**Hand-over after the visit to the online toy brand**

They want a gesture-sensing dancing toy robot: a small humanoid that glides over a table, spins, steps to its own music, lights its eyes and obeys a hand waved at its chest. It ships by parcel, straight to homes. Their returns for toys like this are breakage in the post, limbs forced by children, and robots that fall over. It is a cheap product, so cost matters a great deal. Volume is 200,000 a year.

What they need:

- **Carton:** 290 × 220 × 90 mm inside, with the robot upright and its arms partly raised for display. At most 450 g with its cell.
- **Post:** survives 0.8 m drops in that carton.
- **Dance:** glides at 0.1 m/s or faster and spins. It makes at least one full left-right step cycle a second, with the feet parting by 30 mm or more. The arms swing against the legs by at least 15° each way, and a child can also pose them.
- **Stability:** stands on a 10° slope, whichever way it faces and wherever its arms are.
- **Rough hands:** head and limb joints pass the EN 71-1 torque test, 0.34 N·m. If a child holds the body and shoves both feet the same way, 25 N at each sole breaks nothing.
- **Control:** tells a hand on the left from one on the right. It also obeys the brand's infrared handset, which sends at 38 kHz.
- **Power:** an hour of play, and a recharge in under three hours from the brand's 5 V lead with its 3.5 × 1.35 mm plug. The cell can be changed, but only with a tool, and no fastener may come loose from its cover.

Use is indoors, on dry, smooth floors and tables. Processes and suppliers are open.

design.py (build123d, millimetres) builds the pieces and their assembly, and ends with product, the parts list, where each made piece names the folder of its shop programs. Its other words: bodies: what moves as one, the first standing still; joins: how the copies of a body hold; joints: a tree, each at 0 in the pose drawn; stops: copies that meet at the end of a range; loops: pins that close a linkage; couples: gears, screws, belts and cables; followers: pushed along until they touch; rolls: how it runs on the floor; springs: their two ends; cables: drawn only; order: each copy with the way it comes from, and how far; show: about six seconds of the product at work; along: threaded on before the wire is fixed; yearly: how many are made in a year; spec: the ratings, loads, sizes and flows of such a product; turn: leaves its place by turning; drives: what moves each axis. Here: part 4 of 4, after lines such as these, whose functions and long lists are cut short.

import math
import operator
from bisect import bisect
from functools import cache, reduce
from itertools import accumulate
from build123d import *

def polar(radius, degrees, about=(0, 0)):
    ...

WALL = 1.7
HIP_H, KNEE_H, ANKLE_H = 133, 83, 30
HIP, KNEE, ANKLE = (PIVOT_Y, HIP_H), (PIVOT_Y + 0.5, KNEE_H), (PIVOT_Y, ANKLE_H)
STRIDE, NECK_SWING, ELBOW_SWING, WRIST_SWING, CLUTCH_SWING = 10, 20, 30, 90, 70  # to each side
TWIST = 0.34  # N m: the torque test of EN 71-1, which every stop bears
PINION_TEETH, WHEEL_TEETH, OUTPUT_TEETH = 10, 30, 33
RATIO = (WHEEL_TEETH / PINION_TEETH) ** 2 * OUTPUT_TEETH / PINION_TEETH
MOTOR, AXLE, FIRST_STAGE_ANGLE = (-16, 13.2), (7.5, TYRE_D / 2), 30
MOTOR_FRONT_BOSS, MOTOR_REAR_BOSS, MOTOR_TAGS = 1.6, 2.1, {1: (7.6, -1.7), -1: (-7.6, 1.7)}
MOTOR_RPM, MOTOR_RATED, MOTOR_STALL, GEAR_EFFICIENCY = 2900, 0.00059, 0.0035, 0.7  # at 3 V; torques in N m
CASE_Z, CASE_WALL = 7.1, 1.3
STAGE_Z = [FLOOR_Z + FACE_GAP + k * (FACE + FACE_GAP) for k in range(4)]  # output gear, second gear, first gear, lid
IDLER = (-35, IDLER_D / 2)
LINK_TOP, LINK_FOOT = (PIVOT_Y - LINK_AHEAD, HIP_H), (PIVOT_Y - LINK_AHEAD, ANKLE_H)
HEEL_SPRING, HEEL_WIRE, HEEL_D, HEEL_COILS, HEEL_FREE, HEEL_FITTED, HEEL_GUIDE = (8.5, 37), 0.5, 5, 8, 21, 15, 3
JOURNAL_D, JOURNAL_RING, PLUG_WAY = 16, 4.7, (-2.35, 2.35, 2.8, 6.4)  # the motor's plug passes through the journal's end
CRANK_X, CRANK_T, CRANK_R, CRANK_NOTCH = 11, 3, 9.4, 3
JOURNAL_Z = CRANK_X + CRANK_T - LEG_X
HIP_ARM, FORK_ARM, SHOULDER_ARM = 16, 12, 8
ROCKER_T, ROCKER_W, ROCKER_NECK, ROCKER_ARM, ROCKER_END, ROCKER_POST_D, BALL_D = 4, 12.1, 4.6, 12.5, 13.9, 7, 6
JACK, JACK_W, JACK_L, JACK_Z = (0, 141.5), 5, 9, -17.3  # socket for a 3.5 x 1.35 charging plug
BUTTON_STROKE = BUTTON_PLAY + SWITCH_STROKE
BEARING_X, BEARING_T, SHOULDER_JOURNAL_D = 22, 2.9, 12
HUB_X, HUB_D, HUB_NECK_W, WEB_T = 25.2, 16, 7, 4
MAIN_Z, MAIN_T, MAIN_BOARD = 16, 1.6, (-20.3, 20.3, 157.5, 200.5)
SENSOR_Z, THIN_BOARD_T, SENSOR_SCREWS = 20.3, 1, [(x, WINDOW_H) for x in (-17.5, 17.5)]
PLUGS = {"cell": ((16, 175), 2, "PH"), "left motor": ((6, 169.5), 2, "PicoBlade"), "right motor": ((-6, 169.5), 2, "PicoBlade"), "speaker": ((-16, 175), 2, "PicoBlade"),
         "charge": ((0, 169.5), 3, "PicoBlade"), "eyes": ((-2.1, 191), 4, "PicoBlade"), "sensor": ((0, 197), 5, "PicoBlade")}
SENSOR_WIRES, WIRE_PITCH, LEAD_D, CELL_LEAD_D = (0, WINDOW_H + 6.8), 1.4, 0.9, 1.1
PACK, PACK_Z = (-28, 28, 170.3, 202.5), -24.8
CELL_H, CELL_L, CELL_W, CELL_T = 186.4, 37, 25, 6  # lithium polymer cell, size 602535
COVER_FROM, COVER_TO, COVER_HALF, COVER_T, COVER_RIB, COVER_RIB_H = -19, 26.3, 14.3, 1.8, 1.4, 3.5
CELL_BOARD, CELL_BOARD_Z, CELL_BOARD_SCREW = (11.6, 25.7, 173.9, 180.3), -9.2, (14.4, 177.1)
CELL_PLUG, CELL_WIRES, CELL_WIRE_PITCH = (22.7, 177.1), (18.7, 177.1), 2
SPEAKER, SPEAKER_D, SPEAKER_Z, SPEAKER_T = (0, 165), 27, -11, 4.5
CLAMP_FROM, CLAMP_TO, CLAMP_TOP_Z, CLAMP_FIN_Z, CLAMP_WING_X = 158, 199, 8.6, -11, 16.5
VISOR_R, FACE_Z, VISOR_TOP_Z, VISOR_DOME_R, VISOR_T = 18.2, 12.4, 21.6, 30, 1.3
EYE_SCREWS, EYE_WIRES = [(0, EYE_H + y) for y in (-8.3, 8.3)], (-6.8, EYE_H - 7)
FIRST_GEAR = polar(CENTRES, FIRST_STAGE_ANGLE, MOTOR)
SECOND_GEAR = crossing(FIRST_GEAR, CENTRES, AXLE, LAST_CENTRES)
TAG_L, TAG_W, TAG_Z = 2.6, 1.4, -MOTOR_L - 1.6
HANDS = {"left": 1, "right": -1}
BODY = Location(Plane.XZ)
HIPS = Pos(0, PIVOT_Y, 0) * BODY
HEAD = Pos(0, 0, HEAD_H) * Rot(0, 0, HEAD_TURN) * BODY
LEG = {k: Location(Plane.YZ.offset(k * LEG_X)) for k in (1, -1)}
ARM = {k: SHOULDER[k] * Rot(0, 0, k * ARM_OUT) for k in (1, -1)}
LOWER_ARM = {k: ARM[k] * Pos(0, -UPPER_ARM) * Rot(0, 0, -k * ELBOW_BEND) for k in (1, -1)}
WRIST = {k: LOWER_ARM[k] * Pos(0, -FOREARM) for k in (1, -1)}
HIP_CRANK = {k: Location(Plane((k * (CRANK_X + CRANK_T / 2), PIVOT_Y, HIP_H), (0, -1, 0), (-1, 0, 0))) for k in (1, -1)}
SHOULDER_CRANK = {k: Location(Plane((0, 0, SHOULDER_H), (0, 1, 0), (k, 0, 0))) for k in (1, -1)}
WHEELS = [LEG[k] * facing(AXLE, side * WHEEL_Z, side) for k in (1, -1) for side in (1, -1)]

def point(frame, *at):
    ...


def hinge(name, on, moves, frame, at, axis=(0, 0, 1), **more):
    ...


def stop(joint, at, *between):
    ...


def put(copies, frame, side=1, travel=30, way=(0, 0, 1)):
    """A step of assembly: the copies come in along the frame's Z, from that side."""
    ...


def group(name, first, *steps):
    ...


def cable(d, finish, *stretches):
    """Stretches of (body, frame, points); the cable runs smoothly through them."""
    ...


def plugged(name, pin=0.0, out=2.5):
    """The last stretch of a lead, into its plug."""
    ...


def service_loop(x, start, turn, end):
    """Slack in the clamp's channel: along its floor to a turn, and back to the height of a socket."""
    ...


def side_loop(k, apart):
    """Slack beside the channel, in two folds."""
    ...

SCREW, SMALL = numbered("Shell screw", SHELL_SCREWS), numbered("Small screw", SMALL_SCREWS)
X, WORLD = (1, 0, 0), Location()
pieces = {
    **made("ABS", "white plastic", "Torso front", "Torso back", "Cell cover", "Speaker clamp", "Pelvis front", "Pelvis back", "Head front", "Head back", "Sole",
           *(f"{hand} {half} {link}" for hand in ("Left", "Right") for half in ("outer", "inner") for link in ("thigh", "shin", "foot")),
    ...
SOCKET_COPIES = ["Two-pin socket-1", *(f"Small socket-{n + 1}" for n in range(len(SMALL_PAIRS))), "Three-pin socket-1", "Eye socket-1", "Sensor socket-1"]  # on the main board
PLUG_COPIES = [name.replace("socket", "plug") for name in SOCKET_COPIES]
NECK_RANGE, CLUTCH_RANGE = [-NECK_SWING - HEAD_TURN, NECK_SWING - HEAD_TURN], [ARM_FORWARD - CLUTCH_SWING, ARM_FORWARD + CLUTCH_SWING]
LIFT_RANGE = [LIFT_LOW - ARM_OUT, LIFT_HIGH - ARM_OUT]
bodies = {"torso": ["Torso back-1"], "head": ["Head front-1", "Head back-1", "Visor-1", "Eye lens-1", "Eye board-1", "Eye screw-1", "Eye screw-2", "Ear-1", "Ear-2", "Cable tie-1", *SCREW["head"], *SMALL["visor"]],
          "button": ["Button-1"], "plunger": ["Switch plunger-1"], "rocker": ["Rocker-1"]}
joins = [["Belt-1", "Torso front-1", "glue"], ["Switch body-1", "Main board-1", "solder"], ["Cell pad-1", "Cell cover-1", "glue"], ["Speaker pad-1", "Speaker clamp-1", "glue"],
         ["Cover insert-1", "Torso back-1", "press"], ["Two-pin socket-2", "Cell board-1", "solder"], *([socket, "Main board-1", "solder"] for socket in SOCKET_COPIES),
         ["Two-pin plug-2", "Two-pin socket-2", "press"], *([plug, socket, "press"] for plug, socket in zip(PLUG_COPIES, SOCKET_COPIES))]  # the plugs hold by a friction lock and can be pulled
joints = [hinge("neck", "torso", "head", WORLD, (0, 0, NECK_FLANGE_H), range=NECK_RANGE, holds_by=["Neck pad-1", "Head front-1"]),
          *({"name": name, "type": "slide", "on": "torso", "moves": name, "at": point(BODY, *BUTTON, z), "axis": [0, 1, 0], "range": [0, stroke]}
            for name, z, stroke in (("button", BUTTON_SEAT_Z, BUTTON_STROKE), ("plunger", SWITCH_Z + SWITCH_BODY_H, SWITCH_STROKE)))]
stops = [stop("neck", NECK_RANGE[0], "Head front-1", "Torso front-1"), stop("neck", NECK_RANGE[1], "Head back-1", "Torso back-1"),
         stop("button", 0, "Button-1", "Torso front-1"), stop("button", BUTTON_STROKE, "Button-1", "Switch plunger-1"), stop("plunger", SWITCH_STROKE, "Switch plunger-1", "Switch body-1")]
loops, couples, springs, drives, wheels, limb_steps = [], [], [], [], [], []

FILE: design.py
for n, (hand, k) in enumerate(HANDS.items(), 1):
    Hand, leg, a, b = hand.capitalize(), LEG[k], 2 * n - 1, 2 * n  # a and b number what each side has two of
    gears = {"rotor": MOTOR, "first gear": FIRST_GEAR, "second gear": SECOND_GEAR, "wheel": AXLE, "idler": IDLER}
    bodies |= {f"{hand} {name}": copies for name, copies in {
        "leg": [*(f"{Hand} {half} {link}-1" for half in ("outer", "inner") for link in ("thigh", "shin")), f"{Hand} thigh panel-1", f"Hip crank-{n}",
                *(screw for part in ("shin", "thigh", "crank") for screw in SCREW[f"{hand} {part}"]), *SMALL[f"{hand} panel"]],
        "boot": [f"{Hand} outer foot-1", f"{Hand} inner foot-1", *(f"{part}-{n}" for part in ("Sole", "Gearbox base", "Gearbox cover", "Motor", "Link pin", "Ankle pin", "Idler pin", "Heel spring")),
                 *(f"{part}-{m}" for part in ("Motor screw", "Gear pin") for m in (a, b)), *SCREW[f"{hand} foot"], *SMALL[f"{hand} gearbox"], *SMALL[f"{hand} sole"]],
        "link": [f"Parallel link-{n}"], "rotor": [f"Motor shaft-{n}", f"Pinion-{n}"], "first gear": [f"Compound gear-{a}"], "second gear": [f"Compound gear-{b}"],
        "wheel": [f"Drive axle-{n}", f"Output gear-{n}", *(f"{part}-{m}" for part in ("Wheel", "Tyre") for m in (a, b))], "idler": [f"Idler-{n}"],
        "push rod": [f"Push rod-{n}"], "shoulder crank": [f"Shoulder crank-{n}"],
        "hub": [f"Shoulder hub-{n}", f"Clutch spring-{n}", f"Clutch washer-{n}", *SCREW[f"{hand} clutch"]],
        "upper arm": [f"{Hand} upper arm front-1", f"{Hand} upper arm back-1", f"Hinge ring-{a}", f"Hinge ring-{b}", *SCREW[f"{hand} upper arm"]],
        "forearm": [f"{Hand} forearm front-1", f"{Hand} forearm back-1", f"Wrist ring-{n}", *SCREW[f"{hand} forearm"]],
        "fist": [f"{Hand} fist front-1", f"{Hand} fist back-1", *SCREW[f"{hand} fist"]]}.items()}
    joins += [[f"Pinion-{n}", f"Motor shaft-{n}", "press"], [f"Output gear-{n}", f"Drive axle-{n}", "press"],
              *([f"Wheel-{m}", f"Drive axle-{n}", "press"] for m in (a, b)), *([f"Tyre-{m}", f"Wheel-{m}", "press"] for m in (a, b))]  # a tyre is stretched over its rim's ridge
    # Silicone grease with PTFE, safe for toys and ABS, goes on at assembly: on the hip journals and their half bearings, the hip, ankle and link pins,
    # the link rod, the rocker's post and balls, the shoulder cranks' journals, and the gears and axles. Clutch faces, friction rings and tyres stay dry.
    # The boots swing the hips by rolling against each other, and the friction of their gears holds them
    joints += [hinge(f"{hand} hip", "torso", f"{hand} leg", leg, (*HIP, k * JOURNAL_Z), range=[-STRIDE, STRIDE], holds_by="load"),
               hinge(f"{hand} ankle", f"{hand} leg", f"{hand} boot", leg, (*ANKLE, 0), range=[-STRIDE, STRIDE]),
               hinge(f"{hand} link", "torso", f"{hand} link", leg, (*LINK_TOP, 0)),
               *(hinge(f"{hand} {name}", f"{hand} boot", f"{hand} {name}", leg, (*at, 0 if name in ("wheel", "idler") else STAGE_Z[1])) for name, at in gears.items()),
               hinge(f"{hand} push rod", f"{hand} leg", f"{hand} push rod", HIP_CRANK[k], (HIP_ARM, 0, k * CRANK_T / 2), (0, 0, -1)),
               hinge(f"{hand} shoulder", "torso", f"{hand} shoulder crank", SHOULDER_CRANK[k], (0, 0, BEARING_X), (0, 0, k)),
               hinge(f"{hand} clutch", f"{hand} shoulder crank", f"{hand} hub", SHOULDER_CRANK[k], (0, 0, HUB_X), (0, 0, k), range=CLUTCH_RANGE, holds_by=[f"Clutch spring-{n}", f"Shoulder crank-{n}"]),
               hinge(f"{hand} lift", f"{hand} hub", f"{hand} upper arm", ARM[k], (0, 0, 0), (0, 0, k), range=LIFT_RANGE, holds_by=[f"Hinge ring-{a}", f"Shoulder hub-{n}"]),
               hinge(f"{hand} elbow", f"{hand} upper arm", f"{hand} forearm", LOWER_ARM[k], (0, 0, 0), (0, 0, k), range=[-ELBOW_SWING, ELBOW_SWING], holds_by=[f"Hinge ring-{b}", f"{Hand} forearm back-1"]),
               hinge(f"{hand} wrist", f"{hand} forearm", f"{hand} fist", WRIST[k], (0, WALL, 0), (0, 1, 0), range=[-WRIST_SWING, WRIST_SWING], holds_by=[f"Wrist ring-{n}", f"{Hand} fist front-1"])]
    # The clutch's range is that with the legs side by side: its stops are on the torso, and it slips when the stride runs against one.
    stops += [stop(f"{hand} clutch", end, f"Shoulder hub-{n}", torso) for end, torso in zip(CLUTCH_RANGE, ("Torso front-1", "Torso back-1"))]
    for joint, ends, *between in (("hip", (-STRIDE, STRIDE), f"{Hand} inner thigh-1", "Link rod-1"), ("ankle", (-STRIDE, STRIDE), f"{Hand} outer shin-1", f"{Hand} outer foot-1"),
                                  ("lift", LIFT_RANGE, f"{Hand} upper arm front-1", f"Shoulder hub-{n}"), ("elbow", (-ELBOW_SWING, ELBOW_SWING), f"{Hand} forearm front-1", f"{Hand} upper arm front-1"),
                                  ("wrist", (-WRIST_SWING, WRIST_SWING), f"{Hand} fist front-1", f"{Hand} forearm back-1")):
        stops += [stop(f"{hand} {joint}", end, *between) for end in ends]
    loops += [{"between": [f"{hand} link", f"{hand} boot"], "at": point(leg, *LINK_FOOT, 0), "axis": X},
              {"between": [f"{hand} push rod", f"{hand} shoulder crank"], "at": point(SHOULDER_CRANK[k], SHOULDER_ARM, 0, CRANK_X), "axis": X},
              {"between": [f"{hand} leg", "rocker"], "type": "slot", "at": point(HIP_CRANK[k], -FORK_ARM, 0, 0), "axis": [0, 1, 0],
               "along": [k * FORK_ARM, -ROCKER_ARM, 0]}]  # the way that the ball creeps in its fork
    springs += [{"copy": f"Heel spring-{n}", "from": [f"{hand} boot", point(leg, *HEEL_SPRING, 0)], "to": [f"{hand} leg", point(leg, HEEL_SPRING[0], HEEL_SPRING[1] + HEEL_FITTED, 0)]}]
    couples += [{"follows": f"{hand} {follower}", "drive": f"{hand} {driver}", "ratio": -teeth / PINION_TEETH, "between": between} for follower, driver, teeth, between in (
        ("second gear", "wheel", OUTPUT_TEETH, [f"Compound gear-{b}", f"Output gear-{n}"]), ("first gear", "second gear", WHEEL_TEETH, [f"Compound gear-{a}", f"Compound gear-{b}"]),
        ("rotor", "first gear", WHEEL_TEETH, [f"Pinion-{n}", f"Compound gear-{a}"]))]
    drives += [{"joint": f"{hand} wheel", "by": [f"Motor-{n}", f"Motor shaft-{n}"], "rated": round(MOTOR_RATED * RATIO * GEAR_EFFICIENCY, 3),
                "peak": round(MOTOR_STALL * RATIO * GEAR_EFFICIENCY, 3), "speed": round(MOTOR_RPM * 6 / RATIO)}]
    wheels += [[f"{hand} wheel", f"Tyre-{a}"], [f"{hand} idler", f"Idler-{n}"]]
    lower_foot, upper_foot = [f"{Hand} inner foot-1", f"{Hand} outer foot-1"][::k]
    limb_steps += [
        group(f"{hand} foot", lower_foot, put([f"Idler pin-{n}", f"Link pin-{n}"], leg), put([f"Idler-{n}", f"Parallel link-{n}"], leg)),
        *(group(f"wheel {m}", f"Wheel-{m}", put(f"Tyre-{m}", WHEELS[m - 1], -1, 8)) for m in (a, b)),
        group(f"{hand} axle", f"Drive axle-{n}", put(f"Output gear-{n}", leg, 1, 15)),
        group(f"{hand} leg", f"Gearbox base-{n}", put([f"Motor-{n}", f"Motor shaft-{n}"], leg, -1, 45), put([f"Motor screw-{a}", f"Motor screw-{b}"], leg), put(f"Pinion-{n}", leg),
              put([f"Gear pin-{a}", f"Gear pin-{b}"], leg), put(f"@{hand} axle", leg, 1, 40), put(f"Compound gear-{b}", leg), put(f"Compound gear-{a}", leg),
              put(f"Gearbox cover-{n}", leg), put(SMALL[f"{hand} gearbox"], leg), put(f"@wheel {a}", leg), put(f"@wheel {b}", leg, -1), put(f"@{hand} foot", leg, -1, 60),
              put(upper_foot, leg, 1, 40), put(SCREW[f"{hand} foot"], leg, -k), put(f"Sole-{n}", WORLD, -1, 15), put(SMALL[f"{hand} sole"], WORLD, -1, 15),
              put(f"Ankle pin-{n}", leg, k, 60), put(f"Heel spring-{n}", WORLD, 1, 10), put(f"{Hand} outer shin-1", leg, k, 40), put(f"{Hand} inner shin-1", leg, -k, 40), put(SCREW[f"{hand} shin"], leg, -k),
              put(f"{Hand} outer thigh-1", leg, k, 40), put(f"{Hand} inner thigh-1", leg, -k, 40), put(SCREW[f"{hand} thigh"], leg, -k),
              put(f"{Hand} thigh panel-1", leg, k, 15), put(SMALL[f"{hand} panel"], leg, k), put(f"Hip crank-{n}", leg, -k, 15), put(SCREW[f"{hand} crank"], leg, -k)),
        group(f"{hand} forearm", f"{Hand} fist front-1", put(f"{Hand} fist back-1", WRIST[k], -1), put(SCREW[f"{hand} fist"], WRIST[k], -1), put(f"Wrist ring-{n}", WRIST[k], 1, 8, (0, 1, 0)),
              put(f"{Hand} forearm back-1", WRIST[k], -1), put(f"{Hand} forearm front-1", WRIST[k]), put(SCREW[f"{hand} forearm"], WRIST[k], -1)),
        group(f"{hand} arm", f"{Hand} upper arm front-1", put(f"@{hand} forearm", ARM[k], -1, 40), put(f"Shoulder hub-{n}", ARM[k], -1), put([f"Hinge ring-{a}", f"Hinge ring-{b}"], ARM[k], -1),
              put(f"{Hand} upper arm back-1", ARM[k], -1), put(SCREW[f"{hand} upper arm"], ARM[k], -1), put(f"Shoulder crank-{n}", SHOULDER_CRANK[k], -1),
              put(f"Clutch spring-{n}", SHOULDER_CRANK[k], -1), put(f"Clutch washer-{n}", SHOULDER_CRANK[k], -1), put(SCREW[f"{hand} clutch"], SHOULDER_CRANK[k], -1))]

joints += [hinge("rocker", "torso", "rocker", HIPS, (0, HIP_H, -FORK_ARM))]

# Supply rails:
#   cell, 3.7 V, 1.8 A at most: its socket in the bay -> 24 AWG leads -> plug "cell" -> resettable 2 A fuse -> two P-channel switches side by side,
#                               which a MAX16054 turns on and off at each press of the belt button, so that the button cuts the drives without the controller;
#   switched 3.7 V: DRV8847 (two bridges that brake, with dead time, each limited to 0.55 A) -> a resettable 0.25 A fuse each -> plugs "left motor", "right motor",
#                   whose 28 AWG leads run through the hollow hip journals;
#                   PAM8302A bridge amplifier -> plug "speaker", 8 ohm, peaks of 0.36 A;
#   3.3 V from an MCP1700, 0.13 A: STM32G030, sound memory; five MOSFETs -> plug "eyes" (three rows of lamps, 20 mA each, through the neck), plug "sensor" (receiver, two emitters of 15 mA);
#   5 V, 0.25 A from the charging socket: plug "charge" -> MCP73831 -> cell. It also holds the MAX16054's CLEAR high, so that the robot stays off while it charges.
# There are no brakes, encoders or fans. Every lead to the chest is long enough to plug it in with the chest held 50 mm clear.
POLES = (1, "red plastic"), (-1, "black plastic")
LANE, MOTOR_LANE = 1.05, 5.5  # in the channel: from core to core, and from its middle to each motor's pair
# The cell's own lead lies over the cell, and lets it be lifted right out of the bay. Rows: place, and the angle at which its two cores lie side by side.
OVER_CELL = [(18.5, 191, -18.6, 90), (21, 191.3, -18.6, 110), (23, 194, -19.5, 180), (21.5, 196.8, -21.5, 240), (19, 197.3, -22.3, 270), (16.5, 196.7, -22.3, 300), (14, 193, -22.3, 350),
             (13.8, 187, -22.3, 360), (14, 181, -22.3, 370), (16, 178, -22.3, 420), (19, 177.1, -22.3, 450), (21.6, 177.1, -21.2, 450)]
cables = []
for way, colour in POLES:
    apart = way * 0.55
    for hand, k in HANDS.items():
        tag = (MOTOR[0] + MOTOR_TAGS[way][0], MOTOR[1] + MOTOR_TAGS[way][1] + TAG_L, CASE_Z + TAG_Z)
        over_motor = [tag, (tag[0] + 0.5 - way, 20.3, -19), (-14.5 + 5 * way, 23 - apart, -15)]
        lane, height, through = k * MOTOR_LANE, PLUGS[f"{hand} motor"][0][1], HIP_H + (PLUG_WAY[2] + PLUG_WAY[3]) / 2
        cables += [cable(LEAD_D, colour, (f"{hand} boot", LEG[k], [*over_motor, (-7, 23.8 - apart, -8 - apart), (-0.5, 24.6 - apart, -4), (2 + apart, 30, -1), (1.6 + apart, 36, 0)]),
                         (f"{hand} leg", LEG[k], [(x + apart, y, k * z) for x, y, z in ((0.5, 48, -2), (-7, 66, -4), (-8.8, 83, -4), (-5, 100, -4), (3, 114, -3), (3.6, 126, -3), (1.5, 135, -4),
                                                                                        (-2.6, through, -9), (-3, through, -15), (-3, through, -21))]),
                         ("torso", BODY, [(k * 6.5 + apart / 2, 141.5, 3 - apart), (lane + apart, 149, 1 - apart / 2)]),
                         service_loop(lane + apart, CLAMP_FROM, 194, height), plugged(f"{hand} motor", way / 2, 1.2))]
    wire_x, wire_y = CELL_WIRES[0], CELL_WIRES[1] + way * CELL_WIRE_PITCH / 2
    cables += [cable(CELL_LEAD_D, colour, ("torso", BODY, [(*polar(way * 0.6, angle, (x, y)), z) for x, y, z, angle in OVER_CELL]), plugged("bay", -way / 2, 1.2)),
               cable(CELL_LEAD_D, colour, ("torso", BODY, [(wire_x, wire_y, CELL_BOARD_Z + MAIN_T), (wire_x - 0.4, wire_y - 0.9, way * 0.5 - 5.1), (16 - apart, 171.5, apart - 4.2)]),
                     side_loop(1, -apart), plugged("cell", -way / 2)),
               cable(LEAD_D, colour, ("torso", BODY, [(-7 + 2 * apart, 172.5 + 2 * apart, SPEAKER_Z + 2.4), (-11 + apart, 171, apart - 6.5)]), side_loop(-1, apart), plugged("speaker", way / 2)),
               cable(LEAD_D, colour, ("torso", HIPS, [(way * 1.7, JACK[1] + 1.6, JACK_Z + JACK_L), (way * 1.7, 146, -4.5)]), ("torso", BODY, [(LANE + 1.4 * apart, 152, -1)]),
                     service_loop(LANE + apart, CLAMP_FROM, 193, PLUGS["charge"][0][1]), plugged("charge", way))]
# Flat cables of four and five cores.
for core in (-1.5, -0.5, 0.5, 1.5):
    lane, height = PLUGS["eyes"][0]
    in_head = [(EYE_WIRES[0] + core * WIRE_PITCH, EYE_WIRES[1], z) for z in (FACE_Z, 8)] + [(x + core * WIRE_PITCH, y, z) for x, y, z in ((-4, -7.5, 2.5), (0, -13, 0), (0, -18, 0), (0, -25, 0))]
    cables += [cable(LEAD_D, "grey plastic", ("head", HEAD, in_head), ("torso", BODY, [(core * WIRE_PITCH, 204, 0)]), service_loop(lane + core * LANE, 196, CLAMP_FROM + 2, height), plugged("eyes", core))]
for core in range(-2, 3):
    over_board = [(core * WIRE_PITCH, y, z) for y, z in ((SENSOR_WIRES[1], SENSOR_Z + THIN_BOARD_T), (192, 22.8), (199, 21.5), (203, 17), (203.8, 9), (202.8, 6), (200.4, 5), (198, 6))]
    cables += [cable(LEAD_D, "grey plastic", ("torso", BODY, over_board), plugged("sensor", core))]

product = {
    "name": "Gesture-sensing dancing toy robot",
    "yearly": 200000,
    "pieces": pieces, "bodies": bodies, "joins": joins, "joints": joints, "stops": stops, "loops": loops, "couples": couples, "springs": springs, "drives": drives,
    "followers": [{"joint": "plunger", "between": ["Switch plunger-1", "Button-1"], "toward": -1}],
    "rolls": {"along": [0, -1, 0], "wheels": wheels},
    "cables": cables,
    "order": [
        *limb_steps,
        group("pelvis back", "Pelvis back-1", put("Charging socket-1", BODY), put("Rocker-1", BODY), put("Rocker washer-1", BODY), put(SCREW["rocker"], BODY)),
        group("head", "Head front-1", put("Eye board-1", HEAD), put("Eye lens-1", HEAD), put(["Eye screw-1", "Eye screw-2"], HEAD), put("Visor-1", HEAD), put(SMALL["visor"], HEAD, -1),
              put("Cable tie-1", HEAD, -1), put(["Ear-1", "Ear-2"], HEAD, -1), put("Head back-1", HEAD, -1), put(SCREW["head"], HEAD, -1), put("Neck pad-1", WORLD, -1, 8)),
        group("main board", "Main board-1", put(["Switch body-1", "Switch plunger-1"], BODY), put(SOCKET_COPIES, BODY, -1)),
        group("chest", "Torso front-1", put("Belt-1", BODY), put(["Button-1", "Emitter window-1", "Emitter window-2", "Receiver window-1"], BODY, -1, 40), put("Baffle-1", BODY, -1, 40),
              put("Sensor board-1", BODY, -1, 40), put(SMALL["sensor board"], BODY, -1, 40), put("@main board", BODY, -1, 40), put(SMALL["main board"], BODY, -1, 40),
              put(PLUG_COPIES, BODY, -1, 15)),  # on their service loops, with the chest held over the back
        group("clamp", "Speaker clamp-1", put("Speaker pad-1", BODY, -1, 10)),
        group("cell board", "Cell board-1", put("Two-pin socket-2", BODY, -1)),
        group("cover", "Cell cover-1", put("Cell pad-1", BODY, 1, 10)),
        group("legs", "@left leg", put(["Hip pin-1", "Link rod-1"], LEG[1], -1, 45), put("@right leg", LEG[1], -1, 45)),
        # The back lies in a nest, and each part is laid into its half bearings from above. Those of the hips and shoulders are greased first.
        {"put": ["Torso back-1"]}, put("Cover insert-1", BODY, -1), put("Speaker-1", BODY), put("@cell board", BODY), put(SMALL["cell board"], BODY),
        put("@pelvis back", BODY, 1, 50), put("@legs", BODY, 1, 70), put("@left arm", BODY, 1, 50), put("@right arm", BODY, 1, 50),
        *({"put": [f"Push rod-{n}"], "path": [[-k * 4.8, 0, 0], [0, -50, 0]]} for n, k in enumerate(HANDS.values(), 1)),
        put("@clamp", BODY, 1, 40), put(SMALL["speaker"], BODY), put("Pelvis front-1", BODY, 1, 60), put(SCREW["pelvis"], BODY, -1),
        put("@head", BODY, 1, 60), put("@chest", BODY, 1, 50), put(SCREW["torso"], BODY, -1), put("Two-pin plug-2", BODY, -1, 20), put("Cell-1", BODY, -1), put("Retaining washer-1", BODY, -1, 10),
        {"put": ["@cover"], "turn": {"at": point(BODY, COVER_FROM, CELL_H, PACK_Z), "axis": [0, 0, 1], "angle": 15}, "path": [[3, 0.8, 0], [0, 20, 0]]}, put("Cover screw-1", BODY, -1)],
    "show": [{"move": {"button": BUTTON_STROKE}, "seconds": 0.2}, {"move": {"button": 0}, "light": True, "seconds": 0.3},
             {"move": {"left hip": STRIDE, "roll": 30, "neck": 18}, "seconds": 0.6}, {"move": {"left hip": -STRIDE, "roll": 75, "neck": -12}, "seconds": 0.8},
             {"move": {"left hip": STRIDE, "roll": 120, "neck": 18}, "seconds": 0.8},
             {"move": {"left hip": -STRIDE, "left lift": 45, "left elbow": 25, "left wrist": 60, "right clutch": -24, "right elbow": -25, "neck": -12}, "seconds": 1},
             {"move": {"left hip": STRIDE, "left lift": 0, "left elbow": -25, "left wrist": 0, "left clutch": -24, "right clutch": 0, "right lift": 45, "right elbow": 25, "right wrist": -60, "neck": 18}, "seconds": 1},
             {"move": {"left hip": 0, "left elbow": 0, "left clutch": 0, "right lift": 0, "right elbow": 0, "right wrist": 0, "neck": 0, "roll": 0}, "seconds": 1.3}],
    "spec": {"grams": 385, "size": [None, None, 259], "volts": 3.7, "run_hours": 1,
             "loads": [{"joint": name, "newton_metres": TWIST} for name in ("neck", *(f"{hand} {joint}" for hand in HANDS for joint in ("hip", "ankle", "clutch", "lift", "elbow", "wrist")))]},
}
